**Background**

We are a flight-test service company. Research institutes hire us to measure how slender swept wings bend, twist and flutter, and to try control laws that damp the motion. We need one remotely piloted fixed-wing aircraft for this work, with a ground stand on which it can be rigged and rolled about the hangar. We build, fly and repair it ourselves.

**Goals**

- Wing: span at most 8 m, aspect ratio at least 17, leading edge swept 20 degrees, as in our customers' calculations. It carries nothing but its own controls and sensors.
- Measure the wing's motion at two or more stations a side. The outermost control surfaces must follow 5 degrees each way at 7 Hz.
- Test speed 50 m/s, reached from 35 m/s within 400 m of level flight. Flights of 12 minutes.
- Carry 2 kg of optical instruments: two stacked boxes, 114 x 120 x 88 mm below and 98 x 84 x 64 mm above, held by four M4 screws on 90 x 96 mm.
- Be able to shed speed on the approach from 40 m/s.
- Three people change both wings in the field within an hour.

**Constraints**

- Take-off mass at most 75 kg; 4 g at that mass.
- Paved runway, dry weather, touchdown at a sink rate of 1 m/s.
- Failure of one battery or one radio receiver must leave control in roll, pitch and yaw.
- On command, or after lasting loss of the radio link, propulsion stops and the aircraft comes down slowly, without help from the flight computer.
- Taken apart for the trailer, no piece is longer than 4.2 m.
- One aircraft a year.
- All parts made to drawing, with their tools, should cost no more than 40,000 euros. Bought units have their own budget.

**Design reasoning**

**What the wing asks of everything else**

The wing comes first. With a span of 7.07 m and chords of 477 mm at the centreline and 239 mm at the tip, the area is 2.53 m² and the aspect ratio 19.8. The sections are 48 mm thick at the root and 19 mm at the tip.

The sizing case is 4 g at 75 kg. Each wing lifts 1.47 kN, less 0.43 kN for its own mass of about 11 kg. That leaves 1.04 kN acting 1.5 m out along the spar from the root bolts, or 1.56 kN m. The spar may be about 44 mm high there. A 15 mm web of 7075-T6 with a 12 mm bolt hole has a section modulus of 4,700 mm³, so it sees 330 MPa, and about as much at its first lightening hole, against a yield near 500. A 10 mm web would see 495, so 15 it is.

The trailer forbids a one-piece wing, and a straight joiner tube cannot follow spars that sweep back 19 degrees on both sides. So both wings bolt to one milled mount on the fuselage deck. Two 12 mm shoulder bolts, 46 mm apart, take the moment as a couple of 34 kN, which is 300 MPa of shear in a class 12.9 bolt. The rear spar has a single M6 bolt in a slot, so it does not fight the main bolts along the span. Two dowels serve as ledges and a third seats in a fork at the spar's end. The wing then hangs by itself while the bolts go in.

For the skins I weigh carbon laminate against pressed aluminium. Both need a tool for each skin. Carbon is lighter, but it takes many hours of lay-up, and its stiffness depends on that work. Sheet 0.6 mm thick costs less work, and its stiffness is known before the first flight, which a flutter prediction needs. Such sheet buckles by itself, so foam cores fill most of the box between the spars. The cost aim and the prediction both decide for aluminium.

**Thrust without spoiling the air**

A nose propeller would foul the air-data boom, whose tip stands 547 mm ahead of the nose. A pusher of 600 mm diameter would need its shaft 300 mm above the spine. A buried jet would have to exhaust through the tail boom, where I want the parachute. A 300 N turbojet on a short pylon has its axis only 80 mm above the spine. With an assumed drag coefficient of 0.04, drag at 42 m/s is about 110 N. The remaining 190 N gives 2.5 m/s², so 35 to 50 m/s takes about 255 m. That counts on the full 300 N; 400 m needs a surplus of only 120 N, so 70 N may be lost to speed.

A central fin would stand in the jet. Two tail panels at 35 degrees pass 160 mm from its axis. The tank holds about 7.8 litres and sits at station 1520, close to the expected centre of mass at 1540, so burning fuel hardly moves the balance. Five steel plates in the nose, 1.5 kg in all, set it.

**A shell that carries little**

The fuselage is at most 300 mm wide. Its height follows from the instruments: stacked on the tray they reach 156 mm above the nose-tip line, under a spine at about 175. The shells are 2 mm formed plastic, PC-ABS in front and polycarbonate under the jet, because it softens later. They are too soft for the tail's bending, so two aluminium longerons and a keel take it. A tail load of 300 N at 1.2 m gives 360 N m. Over 140 mm between the chords that is 2.6 kN, or about 25 MPa.

Frames are laser-cut plywood. Rims, fairings, tips and all covers but the front one are printed nylon, which needs no tools for one aircraft. Two 10 mm aluminium bearers between the wing frames join wing mount, landing gear and longerons.

**Fifteen servos and what they must hold**

Each wing has four flaps and each tail panel two ruddervators. Every surface has its own servo, lying on a hatch, with a short pushrod below the skin.

- The inner flap at 25 degrees and 50 m/s needs about 3.2 N m (0.01 per degree x 1.53 kPa x 0.0083 m³). The drive gives 2.5 continuously and 6.2 at peak, so full deflection at top speed is for short use only.
- The outer flap at 5 degrees needs about 0.3 N m. Following 7 Hz takes 220 deg/s; the drive does 385.
- Using the flaps as brakes would disturb the wing that we measure. Two side panels behind the wing open 60 degrees instead. At 40 m/s each needs 5.2 N m fully open and about 3 N m halfway. Their short crank gives 6.7 and 3.6 continuously.

**Wheels that must not touch the wing**

Wheels on the wing would change its modes, so both main wheels fold into the belly, 112 mm apart. Left out, the tyres alone would cost about 16 N at 50 m/s. Dry weather lets me leave the belly slot without doors.

At touchdown the shock strut may push with 3 kN at 43 mm from the leg's pivot, or 130 N m. An actuator holding that on its 33.6 mm arm would need 3.9 kN. I use a brace whose knee stands 4 degrees past dead centre on a stop rod. The stop then takes about 0.75 kN and the actuator nothing. A 250 N actuator is enough to fold the leg: the brace gets at least 5 N m, while wheel and leg ask for less than 2 there. A steered tail wheel carries the rear.

**Two halves that each can land it, or end the flight**

Two 7.4 V batteries each feed a power board with its own processor and receiver. One board drives flaps one and three and the inner ruddervators, the other flaps two and four and the outer ones, so either half leaves symmetrical control. The engine runs only while one board sends throttle pulses and the other holds its run contact.

The parachute lies in the tail boom. A hatch in the spine there would open right behind the engine's nozzle. A 160 N magnet holds the tail cone against two springs of 29 N each. Either board can release it, and the cone pulls out the drogue. The bridle holds the wing mount and the keel.

Servo leads run in a 14 mm duct behind the main spar to a 25-pole root plug. Optical cords cross over the wing mount. Fuel hose is 6 mm before the pump and 4 mm after it.

**Building and opening it**

Frames, bearers, deck, wing mount, parachute tube, longerons and keel are joined first, and the shells are bonded round them. The main gear is built on the bench between two side plates and goes in through the belly on two studs and four screws. The tank comes in from above under its lid, with the fuel units on top. Pylon, tail parts, heat shield, equipment tray and engine follow, then parachutes, wings and tail panels. A servo comes out with its hatch after four screws and the pushrod. The cradle is a plywood deck on four castors, with two felt-lined saddles and a trough for the main wheels. With one wing on it would tip, as 11 kg then hang 1.3 m outside the castors, against some 60 kg of fuselage and cradle 0.18 m inside them. That is 14.3 kg m against 10.8. A padded plywood trestle, 493 mm high, therefore goes under that wing's main spar, 1.75 m from the centreline. It carries the first wing until the second is bolted on, and the last one when they come off.

**Against the brief**

- Span 7.07 m, aspect ratio 19.8, sweep 19.9 degrees: met.
- Only controls and sensors on the wing: missed by a small skid under each tip. The buyer has yet to say whether it may stay; if not, the wheel track must widen. Sensors at three stations a side: met.
- 5 degrees at 7 Hz: rate met; lag to be tested.
- 50 m/s: to be tested. The flutter speed is unknown until it is calculated from the modes of a ground vibration test.
- 400 m and 12 minutes: to be tested; the first is calculated at 255 m. For the second the tank allows 0.65 litres a minute, to be compared with the engine's fuel burn.
- 2 kg of instruments: boxes and screw pattern fit. Tray and lugs have still to be calculated for their 78 N at 4 g.
- Shedding speed from 40 m/s: torque suffices on paper; to be tested.
- Wing change: ten cover screws, then three bolts, one plug and four optical cords a side; to be tested.
- Mass: 65 kg budgeted. My tally of the pieces is nearer 67, so it must be weighed.
- 4 g: the spar's bending and the bolts' shear are calculated. The bolts' bending in single shear and the wing mount must be worked out too, then the whole path proof-loaded.
- Touchdown at 1 m/s: 19 J a strut, a mean of 750 N over 25 mm; drop test to follow.
- One battery or receiver lost: either half still acts in roll, pitch and yaw. Whether it can overcome dead surfaces left deflected isn't shown; those moments must be worked out before flight. A dead servo battery does stop the engine.
- Slow descent: to be tested. The parachute is rated for 70 kg, as one for 65 would fall 2 kg short of my tally. At the 75 kg allowed it is itself 5 short, so if the weighing passes 70 a larger one is needed. It weighs 2.8 kg, which its tube holds at 0.39 kg per litre.
- Longest piece: a wing, 3.8 m, once the boom is drawn from the nose; met.
- Cost: sheet skins, laser-cut plywood and plate, and printed nylon serve it. The tools for shells, skins and tank serve one aircraft only, which works against it. Whether 40,000 euros suffice isn't shown: parts and tools must be priced and added up before ordering.

Some weak spots stay open. The narrow track needs skids under the wing tips. The tail wheel is unsprung, and its fork still lacks a sum for touchdown. The crown behind the jet is plastic and relies on the air stream and the longerons. A run-up on the ground has hardly any air stream, and the parachute lies under that plastic. A self-adhesive glass-fibre mat with an aluminium face, 0.8 mm thick and 120 mm wide, therefore shields the crown from the engine cover to the tail fairing, at a cost of 0.1 kg behind the wing. The parachute's riser must lie on top of that shield to peel off, so it runs in a heat-proof sleeve from the tail cone to the engine cover. A tethered engine run has to show that the shield reaches far enough aft, and that the riser stays cool and in place.

design.py (build123d, millimetres) builds the pieces and their assembly, and ends with product, the parts list, where each made piece names the folder of its shop programs. Its other words: bodies: what moves as one, the first standing still; joins: how the copies of a body hold; joints: a tree, each at 0 in the pose drawn; stops: copies that meet at the end of a range; loops: pins that close a linkage; springs: their two ends; cables: drawn only; order: each copy with the way it comes from, and how far; show: about six seconds of the product at work; beside: lies by the product; yearly: how many are made in a year; spec: the ratings, loads, sizes and flows of such a product; drives: what moves each axis; tools: tool points with their payload. Part 1 of 6:

FILE: design.py
import functools
import math
from bisect import bisect

from build123d import *


# Aircraft axes: x aft from the nose tip, y to the right wing, z up from the nose tip.
NOSE_HEIGHT = 413
LEFT, RIGHT = -1, 1
UPPER, LOWER = 1, -1
BOND, SEAM_GAP, NOSE_RIB_BOND = 0.15, 0.18, 0.08  # glue lines
EDGE_BREAK = 0.3  # on the rear spars, which face the open hinge gap

# ---------------------------------------------------------------- fuselage
# station, half width, top, bottom, height of the widest line, fullness above and below it
HULL = [
    (0, 0, 0, 0, 0, 2.0, 2.0),
    (49, 44, 49, -46, -1, 2.0, 2.0),
    (215, 91, 103, -83, -12, 2.0, 2.1),
    (440, 124, 145, -109, -24, 2.2, 2.6),
    (650, 142, 169, -123, -33, 2.3, 3.0),
    (855, 150, 184, -130, -38, 2.7, 3.2),
    (1050, 149, 187, -128, -32, 3.2, 3.2),
    (1300, 138, 176, -117, -16, 3.1, 3.1),
    (1500, 126, 162, -106, -5, 2.7, 2.9),
    (1820, 107, 138, -87, 8, 2.5, 2.6),
    (2120, 91, 118, -71, 14, 2.3, 2.4),
    (2430, 82, 103, -65, 15, 2.2, 2.3),
    (2700, 77, 94, -65, 15, 2.2, 2.3),
    (3300, 67, 92, -65, 15, 2.4, 2.3),
]
TAIL_CONE = [
    (3225, 69, 111, -65, 22, 4.0, 2.3),
    (3270, 66, 99, -60, 20, 3.6, 2.3),
    (3345, 49, 67, -38, 15, 3.0, 2.2),
    (3400, 27, 37, -14, 11, 2.4, 2.1),
    (3433, 10, 18, 1, 10, 2.0, 2.0),
    (3441, 3, 13, 7, 10, 2.0, 2.0),
]
SHELL = 2
SEAM_DRAFT = 0.035
LINER = SHELL + BOND  # depth of what is bonded inside the shell
NOSE_JOINT, TAIL_JOINT, LENGTH = 215, TAIL_CONE[0][0], TAIL_CONE[-1][0]
SPLICE = 1820  # the shells are in two lengths to fit the router's table
SHELL_END = TAIL_JOINT - 0.4  # the tail cone seats on the tail ring, clear of the shells
BAY_END = 852
SILL_FRONT, SILL_REAR, SHOULDER = 5, -12, 80
SILL = [(NOSE_JOINT, SILL_FRONT), (BAY_END, SILL_REAR), (BAY_END, SHOULDER), (1000, SHOULDER), (1345, 89), (1375, SHOULDER), (SPLICE, SHOULDER)]
TRIM_RADIUS, NOTCH_RADIUS = 6.5, 30.5
WELL_X, WELL_HALF = (1005, 1315), 93
TAIL_WELL_X, TAIL_WELL_HALF = (2972, 3125), 18
VENT_AT, VENT_BORE = (802, -30), 10
FILLER_AT, FILLER_BORE = (1508, 54), 12
SWITCH_AT, SWITCH_BORE = (440, -36), 20  # in the right side
BLADE_X, COAX_Y, COAX_BORE = 767, 2.4, 3
TAIL_LOOM_AT, TAIL_LOOM_BORE = (3062, 66), 14
RIM_WALL, RIM_TOP, REAR_RIM_TOP = 2.5, 26, 99
RIM_X = (250, 545, BAY_END + 8)
REAR_RIM_X = (1440, 1795)
COVER_SCREWS = [(295, 16), (560, 12), (821, 6)]
RIM_HOLES, RIM_HOLE_D = [(258, 17), (385, 14), (530, 13), (695, 9)], 3
ENGINE_COVER_SCREWS = [(1613, 89), (1760, 89)]
REAR_COVER_X, COVER_GAP = (BAY_END + 3, 1218, 1570), 0.8  # in two bonded lengths to fit the printer
LIP_REACH, LIP_HALF, PYLON_CUT, PYLON_CUT_LEAN = 12, 60, (1646, 83), 45
NOSE_SCREW_X, NOSE_SCREW_ANGLES = 206, (-55, 5, 60)
FRAME_T = 6
FRAME_X = (865, 1325, 1715)
CHUTE_FRAME_X, RING_X = 2050, (2330, 2630, 2930)
SPLICE_HALF, SPLICE_WEB = 25, 6
LOOM_SLOTS = [(114, -10, 60, 14), (114, -10, 60, 14), (94, 0, 32, 14)]  # in each frame: y, z, length and width
COLLAR_WEB = 4
TRIM_SIZE, TRIM_T, TRIM_Z, TRIM_BOLT_Y, TRIM_PLATES = (104, 64), 6, -17, 32, 5  # weights that set the balance
DECK_T, DECK_TOP = 6, 70
DECK_LOW = DECK_TOP - DECK_T
LONGERON_T, LONGERON_X, LONGERON_W, LONGERON_Y = 4, (1240, 3030), (14, 10), (87, 103)
LONGERON_LOW, LONGERON_BEND, LONGERON_SCREW_X = DECK_LOW - LONGERON_T, 1750, (1255, 1280, 1305)
KEEL_T, KEEL_X, KEEL_H, KEEL_MEMBER = 8, (1440, 2950), 13, 11
TIE_T, TIE_LAP, TIE_END, TIE_ARM_W = 5, 38, 1512, 20
BOOM_D, BOOM_WALL, BOOM_Z, BOOM_X, PROBE_TIP = 16, 2, 46, (-440, 236), -547

# ---------------------------------------------------------------- wing and tail
WING_SHEET, TAIL_SHEET = 0.6, 0.8
# share of the chord, upper and lower ordinate as shares of the thickness
WING_FOIL = [(0, 0, 0), (0.005, 0.125, -0.075), (0.02, 0.27, -0.125), (0.05, 0.43, -0.16), (0.1, 0.59, -0.175), (0.2, 0.77, -0.165),
             (0.3, 0.85, -0.145), (0.4, 0.86, -0.125), (0.5, 0.82, -0.105), (0.6, 0.73, -0.085), (0.7, 0.59, -0.065), (0.8, 0.42, -0.045)]
TAIL_FOIL = [(0, 0, 0), (0.005, 0.1, -0.1), (0.02, 0.21, -0.21), (0.05, 0.32, -0.32), (0.1, 0.42, -0.42), (0.2, 0.49, -0.47),
             (0.3, 0.52, -0.435), (0.4, 0.51, -0.4), (0.5, 0.47, -0.365), (0.6, 0.4, -0.33), (0.7, 0.31, -0.295), (0.8, 0.21, -0.26)]
HALF_SPAN, WING_CHORDS, WING_THICKNESS = 3536, (477, 239), (48, 19)
WING_APEX, WING_SWEEP, WING_WASHOUT, WING_DROP = (828, 0, 91), 19.9, (0.5, 2.5), 10
WING_ROOT, WING_SEAM, WING_TIP = 128, 1950, 3474  # the seam lets the blanks fit the laser's table
FLAP_EDGES, FLAP_GAP = (430, 1190, 1950, 2710, 3470), 4
FLAP_SERVOS = (760, 1520, 2280, 2830)
FLAP_DROOP = {LEFT: (12, 2, 0, 0), RIGHT: (3, -6, 0, 0)}
WING_RIBS = (135, WING_SEAM)
CORE_ROOT, CORE_DUCT, CORE_REAR_GAP, CORE_TIP_GAP, CORE_FLAT = 180, 14, 9, 12, 0.07
SEAM_STRAP, SEAM_STRAP_BOND, SEAM_STRAP_SHARES = (100, 25, 1), {UPPER: 0.2, LOWER: 0.1}, (0.32, 0.41, 0.5, 0.59, 0.68)
SKID_SIZE, SKID_SHARE = (90, 6, 12), 0.5
WING_SENSORS = (1250, 2480, 3330)
SPAR_STUB, SPAR_LAP, REAR_SPAR_JOINT = 18, (2170, 2300), 2130
MAIN_SPAR_T, OUTER_SPAR_T, REAR_SPAR_T, SPLICE_T = 15, 6, 6, 3
MAIN_BOLTS, FITTED_D, FITTED_L, REAR_BOLT, REAR_SLOT = (20, 66), 12, 30, 40, (11, 6.6)
DOWEL_D, DOWEL_L, FORK_DOWEL, LEDGE_DOWELS = 8, 28, 4, (90, 66)
TAIL_SPAN, TAIL_CHORDS, TAIL_THICKNESS = 760, (345, 168), (36, 18)
TAIL_ROOT, TAIL_SWEEP, TAIL_DIHEDRAL, TAIL_INCIDENCE = (2880, 78, 84), 16.2, 35, 4.5
TAIL_TIP, RUDDER_EDGES, RUDDER_GAP = 705, (2, 352, 703), 3
RUDDER_SERVOS, TAIL_RIBS, RUDDER_DROOP = (205, 425), (300, 560), {LEFT: 8, RIGHT: 0}
TAIL_SPAR_T = 4
SPIGOT_X, SPIGOT_T, SPIGOT_DEPTH, SPIGOT_LENGTH, SPIGOT_RISE, SPIGOT_SCREW = 118, 11, 16, 120, 9, 40
JOINER_PLATE = 12  # faced on both sides to the spigots' thickness
TAIL_PIN_X, TAIL_LOOM_X, TAIL_PLUG_D, TAIL_PLUG_L = 215, 180, 12, 8
TAIL_FAIRING_X = 2620
TAIL_COVER_X, TAIL_COVER_HALF, TAIL_COVER_T = (2921, 3060, TAIL_JOINT), 55, 2
TAIL_COVER_SCREWS = [(2977, 44), (3014, 30), (3098, 46), (3122, 42)]
TAIL_HOLE_X, TAIL_HOLE_D, TAIL_HOLE_IN, TAIL_DRAIN_AHEAD, TAIL_DRAIN_D = (2950, 3078), 10, 10, 27, 4
CHANNEL_X, CHANNEL_HALF, CHANNEL_DEPTH, CHANNEL_BOSS = (3066, 3095), (20, 48), 0.7, 28
ANTENNA_D, ANTENNA_SEAT, PITOT_D, PITOT_SEAT = 3, 18, 4, 4
RIB_T, DUCT_SHARE = 4, 0.335
TRAVEL = 25
EDGE_T = 1.6  # trailing edge
HINGE_DEPTH, HINGE_D, HINGE_SHANK, EYE_SHANK, HINGE_PIN_D = 4, 4, 16, 20, 1.6
FLAP_HINGES, RUDDER_HINGES = (0.06, 0.28, 0.5, 0.72, 0.94), (0.07, 0.55, 0.93)  # shares of their length
FLAP_NOSE, FLAP_LAND, FLAP_BEVEL, SPAR_SETBACK = 2.3, 2.5, 30, 3
HORN_T, HORN_BALL, HORN_TANG, HORN_FLOOR = 4, (4, -31), (16, 34), 2

# ---------------------------------------------------------------- servos and links
SERVO_L, SERVO_W, SERVO_H, SERVO_NOSE = 41, 20, 42, 10
SERVO_LUG, SERVO_LUG_T, SERVO_HOLES = 10, 2.5, (48, 10)
SERVO_MID = SERVO_L / 2 - SERVO_NOSE
LOW_SERVO_H = 26
ARM_LENGTH, ARM_T, ARM_TOP = 24, 4, 7
BALL_D, BALL_RISE, ROD_LENGTH = 6, 5, 85
HATCH_L, HATCH_W, HATCH_T, HATCH_CENTRE, HATCH_SCREWS = 78, 70, 2.8, (SERVO_MID, -22), (68, 48)
HATCH_FRAME_T, HATCH_LAP, HATCH_LEDGE, HATCH_SEAT, SHAFT_HEIGHT = 3, 6, 9, TAIL_SHEET, 9.9

# ---------------------------------------------------------------- airbrakes
BRAKE_X, BRAKE_TOP, BRAKE_LOW = (1915, 2140), (96, 86), (-56, -50)
BRAKE_AXIS, BRAKE_TONGUES, TONGUE_W, TONGUE_X = (1880, 88), (47, -26), 16, 1850
BRAKE_GAP, BRAKE_TRAVEL, BRAKE_LEVER, BRAKE_KNUCKLE = 1, 60, 32, 7
BRAKE_SCREW_X, BRAKE_PIN = (1938, 1956), (3, 98)
YOKE_T, YOKE_PILOT_DEPTH, YOKE_WEB_END = 11, 8.5, 7
SHELF_T, SHELF_Y, SHELF_TAB, LEVER_W, BUSH_D, BRAKE_CRANK = 3, (22, 62), (26, 46), 15, 8, 17.5

# ---------------------------------------------------------------- landing gear
LEG_PIVOT, LEG_AXLE, LEG_CRANK, LEG_TRAVEL = (1075, -72), (52, -113), (17, 43), 90
TRACK_HALF, FORK_GAP, CHEEK_T = 56, 44, 5
WHEEL_D, WHEEL_W = 150, 36
TORQUE_PEG, TORQUE_PEG_D = 20, 4.8  # a peg above the axle hands the wheel brake's torque to the inner cheek
BEARER_Y, BEARER_T, BEARER_LOW, BEARER_POST = 92, 10, -92, 24
GEAR_PLATE_T, GEAR_PLATE_X, GEAR_STUD, GEAR_STUD_D, GEAR_SCREWS = 5, (872, 1092), (884, 14), 10, [(1040, -82), (1075, 54)]
PIVOT_D, PIVOT_END, HUB_D, HUB_SEAT, CRANK_PIN_D, ANCHOR_D, STOP_D = 14, 12, 22, 20, 10, 12, 12
# A brace and a shock strut make a knee that stands past its dead centre, on a stop, when the leg is down.
# Its arm takes the actuator's whole stroke, so that the end switch stops the leg folded, with the tyre clear of the deck
BRACE_L, BRACE_ARM, BRACE_ARM_ANGLE, OVER_CENTRE, BRACE_R, STOP_REACH = 55, 33.6, 150, 4, (15, 10), 22
STRUT_L, STRUT_STROKE, STRUT_D, STRUT_ROD = 125, 25, 32, 20
JACK_ANCHOR, JACK_D, JACK_BODY, JACK_ROD, JACK_STROKE, JACK_EYE_W = (1035, 30), 26, 94, 9, 50, 12
TAIL_WHEEL_AT, TAIL_WHEEL_D, TAIL_WHEEL_W, STEER_TRAVEL = (3014, -93), 50, 14, 30
FORK_D, FORK_STEM, FORK_SLOT, FORK_CROWN, SPLINE_D = 28, 10, 15, (-66.5, -59), 6
STEM_BUSH, STEM_FLANGE, TILLER_T, TILLER_D, STEER_ARM, STEER_ROD = (14, 20), (18, 2), 6, 16, 12, 44
FAIRING_SCREW_X, FAIRING_SCREW_Y, FAIRING_SEAT = (2978, 3068), 24, -68

# ---------------------------------------------------------------- engine, fuel and parachute
ENGINE_X, ENGINE_Z, ENGINE_R = 1620, 224, 68
PYLON_X, PYLON_HALF, PYLON_T, PYLON_TOP, PYLON_BEND = (1687, 1791), 69, 3, 190, 4
PYLON_WINDOW = 32
PYLON_BOLTS = [(x, y) for x in (1732, 1776) for y in (-42, 42)]
BRACKET_W, BRACKET_H, BRACKET_REACH, BRACKET_T, BRACKET_HOLES, LUG_T = 25, 70, 25, 5, (42, 60), 4
BRACKET_X = (PYLON_X[0] + BRACKET_W / 2, PYLON_X[1] - BRACKET_W / 2)
CLAMP_W, CLAMP_BOLT_Y = 52, 85
TANK_X, TANK_W, TANK_H, TANK_R, TANK_WALL = (1334, 1706), 170, 140, 26, 3
LID_X, LID_HALF, LID_SCREW_X, LID_SCREW_Y = (1332, 1570, 1708), (99, 88), (1350, 1455, 1560), 93
TANK_PORTS, TANK_STRAPS, FILL_SLOT = [(1385, -20), (1385, 10), (1545, 6)], (1412, 1592), (1415, -114)
STRAP_W, STRAP_T = 16, 1
CHUTE_D, CHUTE_WALL, CHUTE_Z = 100, 1.5, 32
CONE_SPIGOT, CONE_TAPER, CONE_PLAY, CONE_PIN, CONE_PIN_AT = 8, 3, 0.5, (8, 4, 10), (34, -24)
EJECTOR_Y, EJECTOR_D, EJECTOR_WIRE, EJECTOR_COILS, EJECTOR_FREE, EJECTOR_FITTED, EJECTOR_SEAT = 26, 12, 1.2, 10, 40, 22, 2
RISER_EYE_X, RISER_THIMBLE_AT, RISER_WAY, RISER_BORE, THIMBLE_D = 1165, (2026, 96), (2026, 12), 8, 16
SHIELD_X, SHIELD_HALF, SHIELD_T = (SPLICE + 2, TAIL_FAIRING_X - 2), 60, 0.8  # a heat-proof mat on the crown behind the jet
MAGNET_D, MAGNET_L, MAGNET_Z, STRIKE_T = 30, 25, -40, 3
CAMERA_AT = (3296, 8)
CONTACTS_AT, CONTACTS_D = (-34, -24), 8

# ---------------------------------------------------------------- payload bay
TRAY_X, TRAY_T, TRAY_LUGS, TRAY_SIDE = (256, 846), 4, (290, 520, 800), 10
BATTERY_X, BATTERY_SIDE, BATTERY_H, BOX_WALL, BOX_H = 407, 43, 78, 2, 56
BOARD_L, BOARD_W, BOARD_T, BOARD_HOLES = 85, 56, 1.6, (58, 49)  # the single-board computer's outline and M2.5 holes
BOARD_SHIFT, BOARD_R = -10, 3
# sockets on the boards
POWER_PLUGS = {"battery": (-26, 0), "servos": (-27, -10.5, 6, 32), "link": (39, 0), "receiver": (32.5, 6), "cross link": (32.5, -6), "engine": (26, 6),
               "magnet": (26, -6), "switch": (19.5, 6)}
INTERFACE_PLUGS = {"battery": (-29.5, -9), "computer": (38, 0), "air data": (-28, -23), "instruments": (-28, 23), "sensors": (30, 23),
                   "cameras": (-17, 23), "telemetry": (-16, -23), "brake": (-5, 23), "retract": (6, 23), "link": (30, 9)}
POWER_LEVELS, INTERFACE_LEVEL, COMPUTER_LEVEL = (0, 1), 2, 3  # the computer lies on top, where its sockets are free
OUTLET_Y, OUTLET_PEG, OUTLET_PEG_D = 19, 4.32, 3  # Micro-Fit 3.0 sockets for the servos
STACK_X, STACK_FOOT, STACK_POST = 543, 8, 22
FIBRE_X, FIBRE_HOLES = 743, (90, 96)
IMU_X, MAST_X, MAST_H = 624, 674, 126

# ---------------------------------------------------------------- cradle
CRADLE_X, CRADLE_HALF, CRADLE_T, CRADLE_SLOT = (990, 2290), 245, 18, (1046, 1246, 88)
CASTOR_H, CASTOR_D, CASTOR_TRAIL, CASTOR_HOLES, CASTOR_PLATE_T = 195, 160, 55, (105, 75), 3
CASTORS = [(1062, -183, 0), (1062, 183, 0), (2224, -183, -97), (2224, 183, -90)]
CRADLE_TOP = CASTOR_H + CRADLE_T
SADDLE_T, SADDLE_HALF, FELT_T = 15, 165, 4
# The trestle stands ready ahead of the left wing; in use it stands under a wing, so far from the centreline
TRESTLE_AT, TRESTLE_Y, TRESTLE_FOOT, TRESTLE_PAD = (1050, -1500), 1750, 400, (180, 60)
FRONT_SADDLE_X = FRAME_X[1]
TROUGH_HALF, TROUGH_EDGE, TROUGH_SCREW_Y, TROUGH_DECK_SCREW_Y = 64, 15, 26, 46  # the main wheels stand in a trough under the slot
REAR_SADDLE_X, HORN_TOPS = 2228, (-50, 34)
SADDLE_SCREW_Y, LEAF_SCREWS, GUSSET, GUSSET_SCREWS = 80, [(y, z) for y in (-130, 130) for z in (-150, -5)], (104, 112), (22, 52)
TOW_D, TOW_RUNS = 10, [[(975, -290), (985, -400), (995, -510), (1020, -640)],
                       [(885, 215), (865, 300), (870, 430), (820, 465), (745, 405), (675, 480), (600, 555), (500, 490), (385, 600), (320, 700), (385, 715),
                        (520, 635), (580, 675)]]

AIR = Pos(0, 0, NOSE_HEIGHT)


# ================================================================ lines of the airframe
def blend(rows, at, scale=math.sqrt):
    """The row at this place, on curves that pass through the given rows and never overshoot them."""
    keys, at = [scale(r[0]) for r in rows], scale(at)
    k = min(max(bisect(keys, at) - 1, 0), len(rows) - 2)

    def rate(j):
        return [(b - a) / (keys[j + 1] - keys[j]) for a, b in zip(rows[j], rows[j + 1])]

    def slope(j):
        if j in (0, len(rows) - 1):
            return rate(min(j, len(rows) - 2))
        return [2 * p * q / (p + q) if p * q > 0 else 0 for p, q in zip(rate(j - 1), rate(j))]

    h = keys[k + 1] - keys[k]
    t = (at - keys[k]) / h
    return [(1 + 2 * t) * (1 - t) ** 2 * a + t * (1 - t) ** 2 * h * p + t * t * (3 - 2 * t) * b + t * t * (t - 1) * h * q
            for a, b, p, q in zip(rows[k], rows[k + 1], slope(k), slope(k + 1))][1:]


def solve(error, low, high):
    """Where error changes its sign."""
    rising = error(high) > 0
    for _ in range(36):
        middle = (low + high) / 2
        low, high = (low, middle) if (error(middle) > 0) == rising else (middle, high)
    return (low + high) / 2


def steps(a, b, count):
    return [a + (b - a) * k / count for k in range(count + 1)]


def flip(v):
    return Vector(v.X, -v.Y, v.Z)


def on_side(place, side, flat=False):
    """A right-hand place carried to that side. A flat piece is turned over for it."""
    if side == RIGHT:
        return place
    p = Plane(place)
    return Plane(flip(p.origin), x_dir=flip(p.x_dir), z_dir=flip(p.z_dir) * (-1 if flat else 1)).location


def pair(place, flat=False):
    return [on_side(place, side, flat) for side in (LEFT, RIGHT)]


def handed(part, side):
    return part if side == RIGHT else mirror(part, Plane.XZ)


def along(at, way):
    """A place whose z points that way."""
    return Plane(at, z_dir=way).location


def spot(place, *local):
    return (place * Pos(*local)).position


def axis_of(place, *local):
    return spot(place, *local) - place.position


def closed(*edges):
    """A wire through these edges, with straight lines across the gaps between them."""
    out = []
    for a, b in zip(edges, edges[1:] + edges[:1]):
        out.append(a)
        if (a @ 1 - b @ 0).length > 1e-5:
            out.append(Edge.make_line(a @ 1, b @ 0))
    return Wire(out)


def curve(points):
    return Edge.make_spline([Vector(p) for p in points], parameters=list(range(len(points))))


hull_row = functools.cache(lambda x, cone: blend(TAIL_CONE if cone else HULL, x))


def hull_yz(x, turn, cone=False):
    width, top, low, mid, full_top, full_low = hull_row(x, cone)
    full, high = (full_top, top - mid) if turn > 0 else (full_low, mid - low)
    c, s = abs(math.cos(turn)), abs(math.sin(turn))
    r = (c ** full + s ** full) ** (-1 / full)
    return width * r * c, mid + math.copysign(high * r * s - SEAM_DRAFT * width * r * c * s * s, turn)


def hull_point(x, turn, depth=0, cone=False):
    """A point of the right side, so deep under the skin; turn runs from -pi/2 at the keel to pi/2 at the spine."""
    y, z = hull_yz(x, turn, cone)
    (y0, z0), (y1, z1) = hull_yz(x, max(turn - 1e-4, -math.pi / 2), cone), hull_yz(x, min(turn + 1e-4, math.pi / 2), cone)
    run = math.hypot(y1 - y0, z1 - z0)
    ny, nz = (z1 - z0) / run, (y0 - y1) / run
    ya, za = hull_yz(x + 0.25, turn, cone)
    depth *= math.hypot(1, 4 * ((ya - y) * ny + (za - z) * nz))
    return Vector(x, 0 if abs(turn) > math.pi / 2 - 1e-6 else y - depth * ny, z - depth * nz)


def turn_at(x, z, depth=0, cone=False):
    return solve(lambda a: hull_point(x, a, depth, cone).Z - z, -math.pi / 2, math.pi / 2)


def hull_y(x, z, depth=0, cone=False):
    return hull_point(x, turn_at(x, z, depth, cone), depth, cone).Y


def hull_z(x, y, face, depth=0):
    return hull_point(x, solve(lambda a: hull_point(x, a, depth).Y - y, 0, face * math.pi / 2), depth).Z


def on_hull(x, turn, depth=0, cone=False):
    """A place on the right side: x along the fuselage, z out of the skin."""
    p = hull_point(x, turn, 0, cone)
    aft = hull_point(x + 1, turn, 0, cone) - hull_point(x - 1, turn, 0, cone)
    out = (hull_point(x, turn + 0.01, 0, cone) - hull_point(x, turn - 0.01, 0, cone)).cross(aft).normalized()
    return Plane(p - out * depth, x_dir=aft, z_dir=out).location


def hull_curve(x, depth=0, cone=False):
    return [hull_point(x, a, depth, cone) for a in steps(-math.pi / 2, math.pi / 2, 20)]


def hull_section(x, depth=0, cone=False):
    right = hull_curve(x, depth, cone)
    return closed(curve(right), curve([flip(p) for p in right[::-1]]))


def stations(x0, x1, pitch=50):
    return [pitch * k for k in range(math.floor(x0 / pitch - 0.1), math.ceil(x1 / pitch + 0.1) + 1)]


@functools.cache
def hull_body(x0, x1, depth=0):
    """The whole fuselage a little past these stations, so deep under the skin."""
    return Solid.make_loft([hull_section(x, depth) for x in stations(x0, x1)])


@functools.cache
def hull_wall(x0, x1, outer, inner):
    """The right half of a wall between two depths, a little past these stations."""
    return Solid.make_loft([closed(curve(hull_curve(x, outer)), curve(hull_curve(x, inner)[::-1])) for x in stations(x0, x1)])


def frame_outline(x, thickness, depth=LINER):
    """What fits the shell over a frame's thickness, laid flat."""
    tight = min((x - thickness / 2, x + thickness / 2), key=lambda s: hull_row(s, False)[0])
    right = [Vector(p.Y, p.Z) for p in hull_curve(tight, depth)]
    return Face(closed(curve(right), curve([Vector(-p.X, p.Y) for p in right[::-1]])))


def across(x):
    return Plane.YZ.offset(x).location


def rounded(points, radii):
    """A polygon whose corners have these radii."""
    face = Face(Wire.make_polygon([Vector(*p) for p in points]))
    for p, r in zip(points, radii if isinstance(radii, (list, tuple)) else [radii] * len(points)):
        if r:
            face = face.fillet_2d(r, [min(face.vertices(), key=lambda v: math.dist((v.X, v.Y), p))])
    return face


def between(x0, x1, y0=-400, y1=400, z0=-400, z1=400):
    return Solid.make_box(x1 - x0, y1 - y0, z1 - z0, Plane((x0, y0, z0)))


class Panel:
    """A right wing or tail panel, in its own axes: x aft from the root's leading edge, y along the span."""

    def __init__(self, place, skin, span, chords, thickness, foil, sweep, hinge, spar, washout=(0, 0), drop=0, parting=0):
        self.place, self.skin, self.span, self.chords, self.thickness, self.foil = place, skin, span, chords, thickness, foil
        self.sweep, self.hinge, self.spar, self.washout, self.drop = math.tan(math.radians(sweep)), hinge, spar, washout, drop
        aft = Vector(1, 0, math.tan(math.radians(parting)))
        self.mould = Plane((0, 0, 0), x_dir=aft, z_dir=aft.cross(self.nose(span)))
        self.hinge_way = (self.hinge_at(span) - self.hinge_at(0)).normalized()

    def mix(self, ends, y):
        return ends[0] + (ends[1] - ends[0]) * y / self.span

    def nose(self, y):
        return Vector(y * self.sweep, y, -self.drop * y / self.span)

    def chord_at(self, share, y):
        rise = self.mix([c * math.tan(math.radians(a)) for c, a in zip(self.chords, self.washout)], y)
        return self.nose(y) + Vector(self.skin + share * (self.mix(self.chords, y) - self.skin), 0, share * rise)

    def inside(self, share, y, face):
        ordinate = blend(self.foil, share, math.sqrt if share < 0.2 else float)[face == LOWER]
        return self.chord_at(share, y) + Vector(0, 0, ordinate * (self.mix(self.thickness, y) - 2 * self.skin))

    def point(self, share, y, face, out=0):
        """A point so far out from the inner face of a skin."""
        if share == 0:
            return self.inside(0, y, face) - self.mould.x_dir * out
        run = (self.inside(share * 1.001, y, face) - self.inside(share * 0.999, y, face)).normalized()
        return self.inside(share, y, face) + Vector(-run.Z, 0, run.X) * (face * out)

    def share_at(self, x, y):
        return (x - y * self.sweep - self.skin) / (self.mix(self.chords, y) - self.skin)

    def height(self, x, y, face, out=0):
        return self.inside(self.share_at(x, y), y, face).Z + face * out

    def flank(self, y, face, out=0, start=0, end=None):
        return [self.point(s * s, y, face, out) for s in steps(math.sqrt(start), math.sqrt(end or self.hinge), 18)]

    def core(self, y, out, start, end):
        return closed(curve(self.flank(y, UPPER, out, start, end)), curve(self.flank(y, LOWER, out, start, end)[::-1]))

    def hinge_at(self, y):
        return self.inside(self.hinge, y, UPPER) + Vector(0, 0, self.skin - HINGE_DEPTH)

    def line(self, share, y0, y1, aft=0):
        """The place and the length of an upright web along a share of the chord, so far aft of it."""
        a, b = (Vector(self.chord_at(share, y).X, y, 0) for y in (y0, y1))
        way = (b - a).normalized()
        normal = way.cross(Vector(0, 0, 1))
        return Plane(a + normal * aft, x_dir=way, z_dir=normal).location, (b - a).length

    def room(self, points, bond=BOND):
        """The lowest and the highest level that fit between the skins over these points of the plan."""
        return (max(self.height(p.X, p.Y, LOWER, -bond) for p in points), min(self.height(p.X, p.Y, UPPER, -bond) for p in points))

    def on_floor(self, x, y, out=0):
        """A place on the lower skin, square to the hinge line."""
        at = lambda u, v: Vector(u, v, self.height(u, v, LOWER, out))
        up = (at(x + 20, y) - at(x - 20, y)).cross(at(x + 7, y + 20) - at(x - 7, y - 20)).normalized()
        return Plane(at(x, y), x_dir=self.hinge_way.cross(up), z_dir=up).location


TAIL_AXES = Pos(*TAIL_ROOT) * Rot(TAIL_DIHEDRAL, 0, 0)
WING = Panel(Pos(*WING_APEX), WING_SHEET, HALF_SPAN, WING_CHORDS, WING_THICKNESS, WING_FOIL, WING_SWEEP, 0.75, 0.25, WING_WASHOUT, WING_DROP, 3.3)
TAIL = Panel(TAIL_AXES * Rot(0, -TAIL_INCIDENCE, 0), TAIL_SHEET, TAIL_SPAN, TAIL_CHORDS, TAIL_THICKNESS, TAIL_FOIL, TAIL_SWEEP, 0.7, 0.16)


class Web:
    """A spar: a flat web that stands between the skins."""

    def __init__(self, panel, share, y0, y1, thickness, aft=0):
        self.panel, self.thickness = panel, thickness
        self.local, self.length = panel.line(share, y0, y1, aft)
        self.place = panel.place * self.local

    def room(self, s):
        return self.panel.room([spot(self.local, s, 0, k * self.thickness / 2) for k in (-1, 1)])

    def middle(self, s):
        return s, sum(self.room(s)) / 2

    def face_x(self, y, aft):
        a, way = spot(self.local, 0, 0, aft * self.thickness / 2), axis_of(self.local, 1, 0, 0)
        return a.X + way.X * (y - a.Y) / way.Y

    def outline(self):
        (a, b), (c, d) = self.room(0), self.room(self.length)
        return [(0, a), (self.length, c), (self.length, d), (0, b)]

    def hinge_holes(self):
        holes = [spot(self.local.inverse(), *self.panel.hinge_at(y)) for s in SURFACES if s.panel is self.panel and s.side == RIGHT for y in s.hinges]
        return [(p.X, p.Y) for p in holes if 0 < p.X < self.length]


REAR_AFT = -SPAR_SETBACK - REAR_SPAR_T / 2
MAIN_SPAR = Web(WING, WING.spar, SPAR_STUB, SPAR_LAP[1], MAIN_SPAR_T)
OUTER_SPAR = Web(WING, WING.spar, SPAR_LAP[0], WING_TIP - 16, OUTER_SPAR_T, -(MAIN_SPAR_T + OUTER_SPAR_T) / 2)
REAR_SPAR = Web(WING, WING.hinge, SPAR_STUB, REAR_SPAR_JOINT, REAR_SPAR_T, REAR_AFT)
OUTER_REAR_SPAR = Web(WING, WING.hinge, REAR_SPAR_JOINT + BOND, WING_TIP - 6, REAR_SPAR_T, REAR_AFT)
SPAR_SPLICE = Web(WING, WING.hinge, REAR_SPAR_JOINT - 70, REAR_SPAR_JOINT + 70, SPLICE_T, REAR_AFT - (REAR_SPAR_T + SPLICE_T) / 2)
TAIL_SPAR = Web(TAIL, TAIL.spar, 9, TAIL_TIP - 13, TAIL_SPAR_T)
TAIL_REAR_SPAR = Web(TAIL, TAIL.hinge, 2, TAIL_TIP - 3, REAR_SPAR_T, REAR_AFT)
LAP_SCREWS = [spot(OUTER_SPAR.local, *OUTER_SPAR.middle(s), 0) for s in (25, 110)]


def linkage(servo, ball, low, high, arm=ARM_LENGTH, rod=ROD_LENGTH):
    """Places of a servo's arm and of the rod from it to a ball."""
    tip = lambda turn: spot(servo * Rot(0, 0, turn), arm, 0, ARM_TOP + BALL_RISE)
    turn = solve(lambda a: (ball - tip(a)).length - rod, low, high)
    way, shaft = (ball - tip(turn)).normalized(), axis_of(servo, 0, 0, 1)
    return servo * Rot(0, 0, turn), Plane(tip(turn), x_dir=way, z_dir=shaft - way * shaft.dot(way)).location


class Surface:
    """A flap or ruddervator with its hinges, horn, link and servo."""

    def __init__(self, name, panel, side, y0, y1, servo_y, droop=0):
        self.name, self.panel, self.side, self.y0, self.y1, self.droop = name, panel, side, y0, y1, droop
        self.hinges = [y0 + (y1 - y0) * share for share in (FLAP_HINGES if panel is WING else RUDDER_HINGES)]
        way, middle = panel.hinge_way, (y0 + y1) / 2
        aft = self.trailing(middle) - panel.hinge_at(middle)
        aft -= way * aft.dot(way)
        level = Plane(panel.hinge_at(y0), x_dir=aft, z_dir=aft.cross(way)).location
        self.neutral = level * Rot(0, math.degrees(math.asin(HINGE_DEPTH / aft.length)), 0)
        self.local = self.neutral * Rot(0, droop, 0)
        self.horn_y = self.run(servo_y)
        ball = (HORN_BALL[0], self.horn_y + HORN_T / 2 + BALL_RISE, HORN_BALL[1])
        forward = Vector(-way.Y, way.X, 0)

        def hatch(ahead):
            p = spot(self.neutral, HORN_BALL[0], self.horn_y, HORN_BALL[1]) + forward * ahead
            return panel.on_floor(p.X, p.Y, HATCH_SEAT)

        reach = lambda ahead: (spot(hatch(ahead), 0, HORN_T / 2 + BALL_RISE, SHAFT_HEIGHT - ARM_LENGTH) - spot(self.neutral, *ball)).length
        self.hatch = hatch(solve(lambda ahead: reach(ahead) - ROD_LENGTH, 60, 100))
        self.servo = self.hatch * Pos(0, HORN_T / 2 - ARM_TOP, SHAFT_HEIGHT) * Rot(-90, 0, 0)
        self.arm, self.rod = linkage(self.servo, spot(self.local, *ball), 50, 130)
        self.horn = self.local * Pos(0, self.horn_y, 0) * Rot(90, 0, 0)
        self.studs = [self.arm * Pos(ARM_LENGTH, 0, ARM_TOP), self.local * Pos(*ball) * Rot(-90, 0, 0) * Pos(0, 0, -BALL_RISE)]
        self.frame = self.hatch * Pos(*HATCH_CENTRE, HATCH_SEAT + BOND + HATCH_FRAME_T / 2)
        self.knuckles = [Plane(panel.hinge_at(y), x_dir=forward, z_dir=forward.cross(way)).location for y in self.hinges]
        self.pivots = [self.local * Pos(0, self.run(y), 0) for y in self.hinges]

    def trailing(self, y):
        return self.panel.chord_at(1, y) + Vector(0, 0, EDGE_T / 2)

    def run(self, y):
        return (self.panel.hinge_at(y) - self.panel.hinge_at(self.y0)).length

    def own(self, point):
        return spot(self.neutral.inverse(), *point)

    def plan(self):
        """Corners of the top face: the nose inboard, the trailing edge inboard and outboard, the nose outboard."""
        ends = []
        for y in (self.y0, self.y1):
            a, b = self.own(self.panel.hinge_at(y)), self.own(self.trailing(y))
            ends.append([(FLAP_NOSE, a.Y + (b.Y - a.Y) * FLAP_NOSE / b.X), (b.X, b.Y)])
        return ends[0] + ends[1][::-1]

    def underside(self):
        a, b = (Vector(*p, HINGE_DEPTH - EDGE_T) for p in self.plan()[1:3])
        c = self.own(self.panel.point(self.panel.hinge, (self.y0 + self.y1) / 2, LOWER, self.panel.skin))
        return Plane(a, z_dir=(c - a).cross(b - a))

    def at(self, local, flat=False):
        return on_side(self.panel.place * local, self.side, flat)


SIDES = {LEFT: "Left", RIGHT: "Right"}
FLAPS = [Surface(f"{SIDES[side]} flap {word}", WING, side, FLAP_EDGES[k] + FLAP_GAP / 2, FLAP_EDGES[k + 1] - FLAP_GAP / 2, FLAP_SERVOS[k], FLAP_DROOP[side][k])
         for side in SIDES for k, word in enumerate(("one", "two", "three", "four"))]
RUDDERS = [Surface(f"{SIDES[side]} {word} ruddervator", TAIL, side, RUDDER_EDGES[k] + RUDDER_GAP / 2, RUDDER_EDGES[k + 1] - RUDDER_GAP / 2, RUDDER_SERVOS[k],
                   RUDDER_DROOP[side])
           for side in SIDES for k, word in enumerate(("inner", "outer"))]
SURFACES = FLAPS + RUDDERS


def grid(size, centre=(0, 0)):
    return [(centre[0] + a * size[0] / 2, centre[1] + b * size[1] / 2) for a in (-1, 1) for b in (-1, 1)]


SERVO_SCREWS = grid(SERVO_HOLES, (SERVO_MID, 0))
BASE = (Align.CENTER, Align.CENTER, Align.MIN)
HEAD = (Align.CENTER, Align.CENTER, Align.MAX)
PILOT = 2.3  # for 2.9 tapping screws


# ================================================================ fuselage skin
def bay_opening():
    """Side view of the open top."""
    points = [(NOSE_JOINT - 40, SILL_FRONT + 40 * (SILL_FRONT - SILL_REAR) / (BAY_END - NOSE_JOINT)), *SILL[1:-1], (SPLICE + 40, SHOULDER),
              (SPLICE + 40, 300), (NOSE_JOINT - 40, 300)]
    return rounded(points, [0, TRIM_RADIUS, 3, 60, 60, 60, 0, 0, 0])


def belly_notch(ends, half):
    """Side view of the cut that opens the keel to this half width."""
    top = [(x, hull_z(x, half, LOWER, SHELL)) for x in ends]
    return rounded(top + [(x, z - 50) for x, z in top[::-1]], [NOTCH_RADIUS, NOTCH_RADIUS, 0, 0])


def brake_outline(gap=0, tongue_x=TONGUE_X):
    """Side view of an airbrake with its two hinge tongues, so far inside its opening."""
    x0, x1, half = BRAKE_X[0] + gap, BRAKE_X[1] - gap, TONGUE_W / 2 - gap
    points, radii = [(x0, BRAKE_LOW[0] + gap), (x1, BRAKE_LOW[1] + gap), (x1, BRAKE_TOP[1] - gap), (x0, BRAKE_TOP[0] - gap)], [10 - gap] * 4
    for z in BRAKE_TONGUES:
        points += [(x0, z + half), (tongue_x + gap, z + half), (tongue_x + gap, z - half), (x0, z - half)]
        radii += [8 + gap, TRIM_RADIUS - gap, TRIM_RADIUS - gap, 8 + gap]
    return rounded(points, radii)


@functools.cache
def forward_half():
    with BuildPart() as shell:
        add(hull_wall(NOSE_JOINT, SPLICE, 0, SHELL))
        add(between(NOSE_JOINT, SPLICE, SEAM_GAP / 2), mode=Mode.INTERSECT)
        with BuildSketch(Plane.XZ):
            add(bay_opening())
        extrude(amount=200, both=True, mode=Mode.SUBTRACT)
        with BuildSketch(Plane.XZ):
            add(belly_notch(WELL_X, WELL_HALF))
        extrude(amount=200, both=True, mode=Mode.SUBTRACT)
    return shell.part


def make_forward_shell(side):
    with BuildPart() as shell:
        add(forward_half())
        if side == LEFT:
            with BuildSketch(Plane.XZ):
                for at, bore in ((VENT_AT, VENT_BORE), (FILLER_AT, FILLER_BORE)):
                    with Locations(at):
                        Circle(bore / 2)
            extrude(amount=-200, mode=Mode.SUBTRACT)
            with Locations((BLADE_X, COAX_Y, 0)):  # way for the blade antenna's lead
                Cylinder(COAX_BORE / 2, 200, align=HEAD, mode=Mode.SUBTRACT)
        else:
            with BuildSketch(Plane.XZ):
                with Locations(SWITCH_AT):
                    Circle(SWITCH_BORE / 2)
            extrude(amount=-200, mode=Mode.SUBTRACT)
    return handed(shell.part, side)


@functools.cache
def aft_half():
    with BuildPart() as shell:
        add(hull_wall(SPLICE, SHELL_END, 0, SHELL))
        add(between(SPLICE + BOND, SHELL_END, SEAM_GAP / 2), mode=Mode.INTERSECT)
        with BuildSketch(Plane.XZ):
            add(brake_outline())
            with Locations(TAIL_LOOM_AT):
                Circle(TAIL_LOOM_BORE / 2)
        extrude(amount=-200, mode=Mode.SUBTRACT)
        with BuildSketch(Plane.XZ):
            add(belly_notch(TAIL_WELL_X, TAIL_WELL_HALF))
        extrude(amount=200, both=True, mode=Mode.SUBTRACT)
        with Locations(*[(x, FAIRING_SCREW_Y, 0) for x in FAIRING_SCREW_X]):
            Cylinder(1.7, 100, align=HEAD, mode=Mode.SUBTRACT)
    return shell.part


def make_aft_shell(side):
    with BuildPart() as shell:
        add(aft_half())
        if side == RIGHT:
            with Locations(RISER_WAY):
                Cylinder(RISER_BORE / 2, 200, align=BASE, mode=Mode.SUBTRACT)
    return handed(shell.part, side)


def make_heat_shield():
    """A mat stuck on the crown behind the jet, with a hole for the riser's rear leg."""
    with BuildPart() as shield:
        add(hull_wall(SPLICE, TAIL_FAIRING_X, -BOND - SHIELD_T, -BOND))
        add(between(*SHIELD_X, -10, SHIELD_HALF, 0), mode=Mode.INTERSECT)
        mirror(about=Plane.XZ)
        with Locations(RISER_WAY):
            Cylinder(RISER_BORE / 2 + 1, 200, align=BASE, mode=Mode.SUBTRACT)
    return shield.part


def side_screw(x, z, depth=0):
    return on_hull(x, turn_at(x, z), depth)


SILL_SLOPE = math.degrees(math.atan((SILL_FRONT - SILL_REAR) / (BAY_END - NOSE_JOINT)))
SILL_PLANE = Pos(NOSE_JOINT, 0, SILL_FRONT + COVER_GAP) * Rot(0, SILL_SLOPE, 0)
WHIPS = [(912, -33, 274), (1020, 30, 230)]


FRONT_COVER_L = BAY_END - NOSE_JOINT - 4
FRONT_COVER_HOLES = [SILL_PLANE.inverse() * side_screw(*p, -1) for p in COVER_SCREWS]


def make_front_cover():
    """Built on the plane of the sill."""
    with BuildPart() as cover:
        add(SILL_PLANE.inverse() * hull_wall(NOSE_JOINT, BAY_END, 0, SHELL))
        add(between(COVER_GAP, FRONT_COVER_L, z0=0), mode=Mode.INTERSECT)
        with Locations(*FRONT_COVER_HOLES):
            Cylinder(2.25, 6, align=HEAD, mode=Mode.SUBTRACT)
        mirror(about=Plane.XZ)
    return cover.part


def wing_root_gap():
    """Side view of the room that the rear covers leave for the wing."""
    top = [spot(WING.place, *p) for p in WING.flank(WING_ROOT, UPPER, WING_SHEET + 2)[::2] + [WING.chord_at(1, WING_ROOT) + Vector(0, 0, 3)]]
    return Face(Wire.make_polygon([(top[0].X, 0), *[(p.X, p.Z) for p in top], (top[-1].X + 55, SHOULDER), (top[-1].X + 55, 0)]))


def rear_cover(x0, x1, lips):
    """A length of the cover over wing and tank; its lips reach under the next covers, which hold it down."""
    wall = lambda outer, inner: hull_wall(REAR_COVER_X[0] - LIP_REACH, REAR_COVER_X[-1] + LIP_REACH, outer, inner)
    with BuildPart() as cover:
        add(wall(0, SHELL) & between(x0, x1, -10, 200, SHOULDER + COVER_GAP))
        for x in lips:
            add(wall(SHELL / 2, SHELL + 1) & between(max(x - LIP_REACH, x0), min(x + LIP_REACH, x1), -10, LIP_HALF, SHOULDER))
            add(wall(LINER + 0.1, LINER + RIM_WALL) & between(x - LIP_REACH, x + LIP_REACH, -10, LIP_HALF, SHOULDER))
        with BuildSketch(Plane.XZ):
            add(wing_root_gap())
        extrude(amount=200, both=True, mode=Mode.SUBTRACT)
        mirror(about=Plane.XZ)
        with Locations(*[(x, y, 180) for x, y, _ in WHIPS]):
            Cylinder(4, 40, mode=Mode.SUBTRACT)
        with Locations((RISER_EYE_X, 0, 180)):
            Cylinder(RISER_BORE, 40, mode=Mode.SUBTRACT)
    return cover.part


def make_wing_cover():
    return rear_cover(REAR_COVER_X[0], REAR_COVER_X[1] - BOND, REAR_COVER_X[:1])


def make_tank_cover():
    return rear_cover(*REAR_COVER_X[1:], REAR_COVER_X[1:])


def make_engine_cover():
    x0, x1, (cut_x, cut_half) = REAR_COVER_X[-1] + COVER_GAP, SPLICE - COVER_GAP, PYLON_CUT
    shoulder = Plane.XY.rotated((-PYLON_CUT_LEAN, 0, 0))
    front, rear = (tuple(shoulder.to_local_coords(Vector(x, cut_half, hull_z(x, cut_half, UPPER, SHELL))))[:2] for x in (cut_x, SPLICE))
    with BuildPart() as cover:
        add(hull_wall(x0, x1, 0, SHELL))
        add(between(x0, x1, z0=SHOULDER + COVER_GAP), mode=Mode.INTERSECT)
        with BuildSketch(shoulder):  # the opening for the pylon, its edge square to the wall
            add(rounded([front, rear, (SPLICE, -200), (cut_x, -200)], [8, 0, 0, 0]))
        extrude(amount=200, mode=Mode.SUBTRACT)
        with Locations(*[side_screw(*p, -1) for p in ENGINE_COVER_SCREWS]):
            Cylinder(2.25, 6, align=HEAD, mode=Mode.SUBTRACT)
        mirror(about=Plane.XZ)
    return cover.part


NOSE_SCREWS = [p for a in NOSE_SCREW_ANGLES for p in pair(on_hull(NOSE_SCREW_X, math.radians(a)))]
BOOM_AXIS = Pos(0, 0, BOOM_Z) * Rot(0, 90, 0)


def make_nose_cone():
    with BuildPart() as cone:
        add(Solid.make_loft([hull_section(0.4 + (NOSE_JOINT - 0.6) * t ** 1.7) for t in steps(0, 1, 16)]))
        add(Solid.make_loft([hull_section(5 + (NOSE_JOINT - 3) * t ** 1.5, SHELL) for t in steps(0, 1, 14)]), mode=Mode.SUBTRACT)
        with Locations(BOOM_AXIS):
            Cylinder(BOOM_D / 2 + 0.3, 300, mode=Mode.SUBTRACT)
        with Locations(*NOSE_SCREWS):
            Cylinder(1.7, 8, mode=Mode.SUBTRACT)
    return cone.part

def make_nose_collar():
    x0, x1, web = NOSE_SCREW_X - 7, RIM_X[0], NOSE_JOINT
    with BuildPart() as collar:
        add(hull_body(x0, x1, LINER))
        add(between(x0, x1), mode=Mode.INTERSECT)
        room = hull_body(x0, x1, LINER + RIM_WALL)
        add(room - between(web, web + COLLAR_WEB), mode=Mode.SUBTRACT)
        with Locations(*[p * Pos(0, 0, -LINER - 1) for p in NOSE_SCREWS]):
            Cylinder(4, 8, align=HEAD)
        with Locations(*NOSE_SCREWS):
            Cylinder(PILOT / 2, 24, mode=Mode.SUBTRACT)
        with BuildSketch(Plane.YZ.offset(web)):
            with Locations((-TRIM_BOLT_Y, TRIM_Z), (TRIM_BOLT_Y, TRIM_Z)):
                Circle(2.75)
            with Locations((-46, 44), (46, 44)):
                Circle(14)
        extrude(amount=COLLAR_WEB, mode=Mode.SUBTRACT)
        with BuildSketch(Plane.YZ.offset(web - 14)):  # split socket for the boom
            with Locations((0, BOOM_Z)):
                Circle(BOOM_D / 2 + 4)
        extrude(amount=BOOM_X[1] - web + 14)
        with Locations((BOOM_X[1] - 6, 0, BOOM_Z + 15)):
            Box(12, 16, 14)
        with Locations(BOOM_AXIS):
            Cylinder(BOOM_D / 2 + 0.02, 600, mode=Mode.SUBTRACT)
        add(between(web + 5, x1, -0.8, 0.8, BOOM_Z, BOOM_Z + 24), mode=Mode.SUBTRACT)
        with Locations(BOOM_SCREW):
            Cylinder(3.6, 100, align=BASE, mode=Mode.SUBTRACT)
            Cylinder(1.7, 8, align=HEAD, mode=Mode.SUBTRACT)
            Cylinder(PILOT / 2, 18, align=HEAD, mode=Mode.SUBTRACT)
    return collar.part


BOOM_SCREW = along((BOOM_X[1] - 6, -8, BOOM_Z + 15.5), (0, -1, 0))


def make_trim_plate():
    with BuildPart() as plate:
        with BuildSketch():
            RectangleRounded(*TRIM_SIZE, 18)
            with GridLocations(2 * TRIM_BOLT_Y, 1, 2, 1):
                Circle(2.75, mode=Mode.SUBTRACT)
        extrude(amount=TRIM_T)
    return plate.part


def make_boom():
    with BuildPart() as boom:
        with BuildSketch():
            Circle(BOOM_D / 2)
            Circle(BOOM_D / 2 - BOOM_WALL, mode=Mode.SUBTRACT)
        extrude(amount=BOOM_X[1] - BOOM_X[0])
    return boom.part


def tray_half(x):
    return hull_y(x, RIM_TOP) - TRAY_SIDE


TRAY_SCREWS = [(x, tray_half(x) - 8) for x in TRAY_LUGS]
COVER_NUTS = [side_screw(*p, LINER) for p in COVER_SCREWS + ENGINE_COVER_SCREWS]


@functools.cache
def rim(x0, x1, outline):
    """A length of the recessed rim that carries the covers, with its bosses and the lugs for the tray."""
    with BuildPart() as strip:
        add(hull_wall(x0, x1, LINER, LINER + RIM_WALL))
        with BuildSketch(Plane.XZ):
            add(rounded([p[:2] for p in outline], [p[2] for p in outline]))
        extrude(amount=-200, mode=Mode.INTERSECT)
        nuts = [p for p in COVER_NUTS if x0 < p.position.X < x1]
        with Locations(*[p * Pos(0, 0, -1) for p in nuts]):
            Cylinder(5, 6, align=HEAD)
        with Locations(*nuts):
            Cylinder(2.5, 16, mode=Mode.SUBTRACT)
        for x, z in RIM_HOLES:
            if x0 < x < x1:
                with Locations(side_screw(x, z, LINER)):
                    Cylinder(RIM_HOLE_D / 2, 4 * RIM_WALL, mode=Mode.SUBTRACT)
        for x, y in TRAY_SCREWS:
            if x0 < x < x1:
                wall = min(hull_y(x + dx, z, LINER) for dx in (-6, 6) for z in (-10, 0)) - 0.3
                add(between(x - 6, x + 6, y - 6, wall, -10, 0))
                with Locations((x, y, 0)):
                    Cylinder(PILOT / 2, 22, mode=Mode.SUBTRACT)
    return strip.part


def make_front_rim(side):
    x0, x1 = RIM_X[0] + BOND, RIM_X[1]
    return handed(rim(x0, x1, ((x0, -20, 0), (x1, -20, 0), (x1, RIM_TOP, 0), (x0 + 22, RIM_TOP, 20), (x0 + 2, RIM_TOP + 24, 0), (x0, RIM_TOP + 24, 0))), side)


def make_middle_rim(side):
    x0, x1, post = RIM_X[1] + BOND, RIM_X[2], BAY_END - 22
    return handed(rim(x0, x1, ((x0, -20, 0), (x0 + 120, -24, 0), (x1, -24, 0), (x1, SHOULDER, 0), (post, SHOULDER, 5), (post, RIM_TOP, 18),
                               (x0, RIM_TOP, 0))), side)


def make_rear_rim(side):
    x0, x1, low = REAR_RIM_X[0], REAR_RIM_X[1] - BOND, DECK_TOP + 0.5
    return handed(rim(x0, x1, ((x0, low, 0), (x1, low, 0), (x1, REAR_RIM_TOP, 0), (x0 + 30, REAR_RIM_TOP, 20), (x0, SHOULDER + 6, 0))), side)


def make_root_fillet(side):
    """The blend from the wing's trailing edge into the fuselage side."""
    edge = spot(WING.place, *WING.chord_at(1, WING_ROOT + 34))
    sections = []
    for t in steps(0, 1, 5):
        x = edge.X + 2 + 140 * t
        top, low = edge.Z - (edge.Z - SHOULDER) * t, 36 + 30 * t * t
        wall = [hull_point(x, a, -BOND) for a in steps(turn_at(x, low), turn_at(x, top), 5)]
        reach = wall[-1].Y + 4 + (edge.Y - wall[-1].Y - 4) * (1 - t) ** 2
        hollow = Vector(x, wall[3].Y + 1.5 + 0.2 * (reach - wall[-1].Y), wall[3].Z)
        sections.append(closed(curve(wall), Edge.make_line((x, reach, top), (x, reach, top - 1.5)),
                               curve([(x, reach, top - 1.5), hollow, wall[0] + Vector(0, 1, 0)])))
    with BuildPart() as blend_piece:
        add(Solid.make_loft(sections))
    return handed(blend_piece.part, side)


def make_air_vent():
    with BuildPart() as vent:
        with BuildSketch():
            Ellipse(19, 8)
        with BuildSketch(Plane.XY.offset(3)):
            Ellipse(15, 5.5)
        loft()
        Cylinder(VENT_BORE / 2 - 0.4, 3, align=HEAD)
        Cylinder(3, 12, mode=Mode.SUBTRACT)
    return vent.part


def root_face(rise):
    """A point of the right tail panel's root plane, so far up it."""
    p = spot(TAIL_AXES, 0, 0, rise)
    return p.Y, p.Z


def saddle_section(x, crown, shoulder, edge, foot):
    """A section of the fairing on the tail boom: its top, the two edges of its side, and the height at which it meets the shell."""
    wall = [hull_point(x, a, -BOND) for a in steps(turn_at(x, foot), math.pi / 2, 8)]
    side = [Vector(x, *shoulder), Vector(x, *edge), wall[0] + Vector(0, 1.1, 0.5)]
    top = curve([flip(side[0]), (x, 0, crown), side[0]])
    flank = lambda a, b: curve([a, (a + b) / 2 - Vector(0, math.copysign(0.1 * abs(a.Y - b.Y), a.Y), 0), b])
    return closed(top, flank(side[1], side[2]), curve(wall), curve([flip(p) for p in wall[::-1]]), flank(flip(side[2]), flip(side[1])))


def saddle_room(x, crown, shoulder, edge, roof=3):
    points = [(0, crown - roof), (shoulder[0] - 2, shoulder[1] - roof), (edge[0] - 6, edge[1] - 1), (edge[0] - 26, edge[1] - 32)]
    return Wire.make_polygon([(x, y, z) for y, z in points] + [(x, -y, z) for y, z in points[:0:-1]])


# station, crown, upper and lower edge of the root face, foot
TAIL_MOUNT = [(TAIL_ROOT[0], 110, 20, -4, 48), (2965, 118, 29, -13, 38), (3050, 118, 31, -8, 36), (3135, 115, 32, 3, 38), (TAIL_JOINT, 112, 32, 17, 42)]
SPIGOT_AXES = TAIL_AXES * Pos(SPIGOT_X, 0, SPIGOT_RISE)
SPIGOT_SCREW_AT = SPIGOT_AXES * Pos(0, SPIGOT_SCREW, -SPIGOT_DEPTH / 2 - 2.5) * Rot(180, 0, 0)


def mount_row(x):
    crown, high, low, foot = blend(TAIL_MOUNT, x)
    return x, crown, root_face(high), root_face(low), foot


def make_tail_fairing():
    rows = [(TAIL_FAIRING_X, 97.6, (30, 92.4), (34, 89.5), 86), (2705, 99, (42, 93), (49, 86), 72), (2795, 104, (56, 96.5), (66, 83), 57),
            mount_row(TAIL_ROOT[0] - BOND)]
    with BuildPart() as fairing:
        add(Solid.make_loft([saddle_section(*r) for r in rows]))
        add(Solid.make_loft([saddle_room(*r[:4]) for r in (rows[2], (TAIL_ROOT[0] - 4, *rows[3][1:]))], True), mode=Mode.SUBTRACT)
    return fairing.part


def joiner_outline():
    """Front view of the yoke whose two spigots carry the tail panels."""
    arm = lambda out, up: tuple(spot(SPIGOT_AXES, 0, out, up * SPIGOT_DEPTH / 2))[1:]
    right = [(22, 95), (46, 86), arm(-14, -1), arm(SPIGOT_LENGTH, -1), arm(SPIGOT_LENGTH, 1), arm(-3, 1), (52, 108.5), (20, 114.5)]
    radii = [20, 20, 6, 3, 3, 4, 10, 30]
    return rounded(right + [(-y, z) for y, z in right[::-1]], radii + radii[::-1])


@functools.cache
def mount_top(depth):
    """What lies above the tail mount's top, lowered by this depth."""
    def section(x):
        _, crown, (y, z), *_ = mount_row(min(x, TAIL_JOINT))
        top = [(x, -y, z - depth), (x, 0, crown - depth), (x, y, z - depth)]
        return Wire([curve(top), *Wire.make_polygon([top[2], (x, y, 140), (x, -y, 140), top[0]], False).edges()])

    return Solid.make_loft([section(x) for x in steps(TAIL_ROOT[0], TAIL_JOINT + 1, 6)])


def on_mount(x, y):
    """A place on the tail mount's top, with z out of it."""
    _, crown, (half, shoulder), *_ = mount_row(x)
    bow = (crown - shoulder) / half ** 2
    return along((x, y, crown - bow * y * y), (blend(TAIL_MOUNT, x - 0.5)[0] - blend(TAIL_MOUNT, x + 0.5)[0], 2 * bow * y, 1))


TAIL_COVER_PLACES = [p for at in TAIL_COVER_SCREWS for p in pair(on_mount(*at) * Pos(0, 0, -0.5))]
TAIL_HOLES = [TAIL_AXES * Pos(x - TAIL_ROOT[0], -TAIL_HOLE_IN, 0) for x in TAIL_HOLE_X]


def make_tail_mount():
    x = TAIL_ROOT[0] + SPIGOT_X
    pin_x = TAIL_ROOT[0] + TAIL_PIN_X
    with BuildPart() as mount:
        add(Solid.make_loft([saddle_section(*mount_row(s)) for s in steps(TAIL_ROOT[0], TAIL_JOINT, 6)]))
        for a, b in ((TAIL_ROOT[0] + 5, x - 14), (x + 14, pin_x - 9), (pin_x + 9, TAIL_JOINT - 5)):
            add(Solid.make_loft([saddle_room(*mount_row(s)[:4], TAIL_COVER_T + 2) for s in steps(a, b, 2)], True), mode=Mode.SUBTRACT)
            with Locations(((max(a, TAIL_COVER_X[0]) + b) / 2, 0, 104)):
                Box(b - max(a, TAIL_COVER_X[0]) - 16, 44, 20, align=BASE, mode=Mode.SUBTRACT)
        with Locations(*[p * Pos(0, 0, -TAIL_COVER_T) for p in TAIL_COVER_PLACES]):
            Cylinder(4, 9, align=HEAD)
        add(mount_top(TAIL_COVER_T + 0.05) & between(TAIL_COVER_X[0] - 0.4, TAIL_JOINT + 1, -TAIL_COVER_HALF - 0.4, TAIL_COVER_HALF + 0.4), mode=Mode.SUBTRACT)
        with Locations(*TAIL_COVER_PLACES):
            Cylinder(PILOT / 2, 24, mode=Mode.SUBTRACT)
        with Locations(*[p for place in TAIL_HOLES for p in pair(place)]):
            Cylinder(TAIL_HOLE_D / 2, 100, mode=Mode.SUBTRACT)
        with Locations(*[p for place in TAIL_HOLES for p in pair(place * Pos(-TAIL_DRAIN_AHEAD, 0, 0))]):
            Cylinder(TAIL_DRAIN_D / 2, 30, align=HEAD, mode=Mode.SUBTRACT)
        with BuildSketch(Plane.YZ.offset(x)):
            Polygon((-110, 140), (-110, 106.5), (-66, 75.5), (-46, 85.5), (-22, 94.5), (22, 94.5), (46, 85.5), (66, 75.5), (110, 106.5), (110, 140), align=None)
        extrude(amount=SPIGOT_T / 2 + BOND, both=True, mode=Mode.SUBTRACT)
        with Locations(*pair(TAIL.place * Pos(TAIL_PIN_X, 0, 0) * Rot(90, 0, 0))):
            Cylinder(3.05, 30, mode=Mode.SUBTRACT)
        with Locations(*pair(TAIL.place * Pos(TAIL_LOOM_X, 0, 0) * Rot(90, 0, 0))):
            Cylinder(TAIL_PLUG_D / 2, 24, mode=Mode.SUBTRACT)
    return mount.part
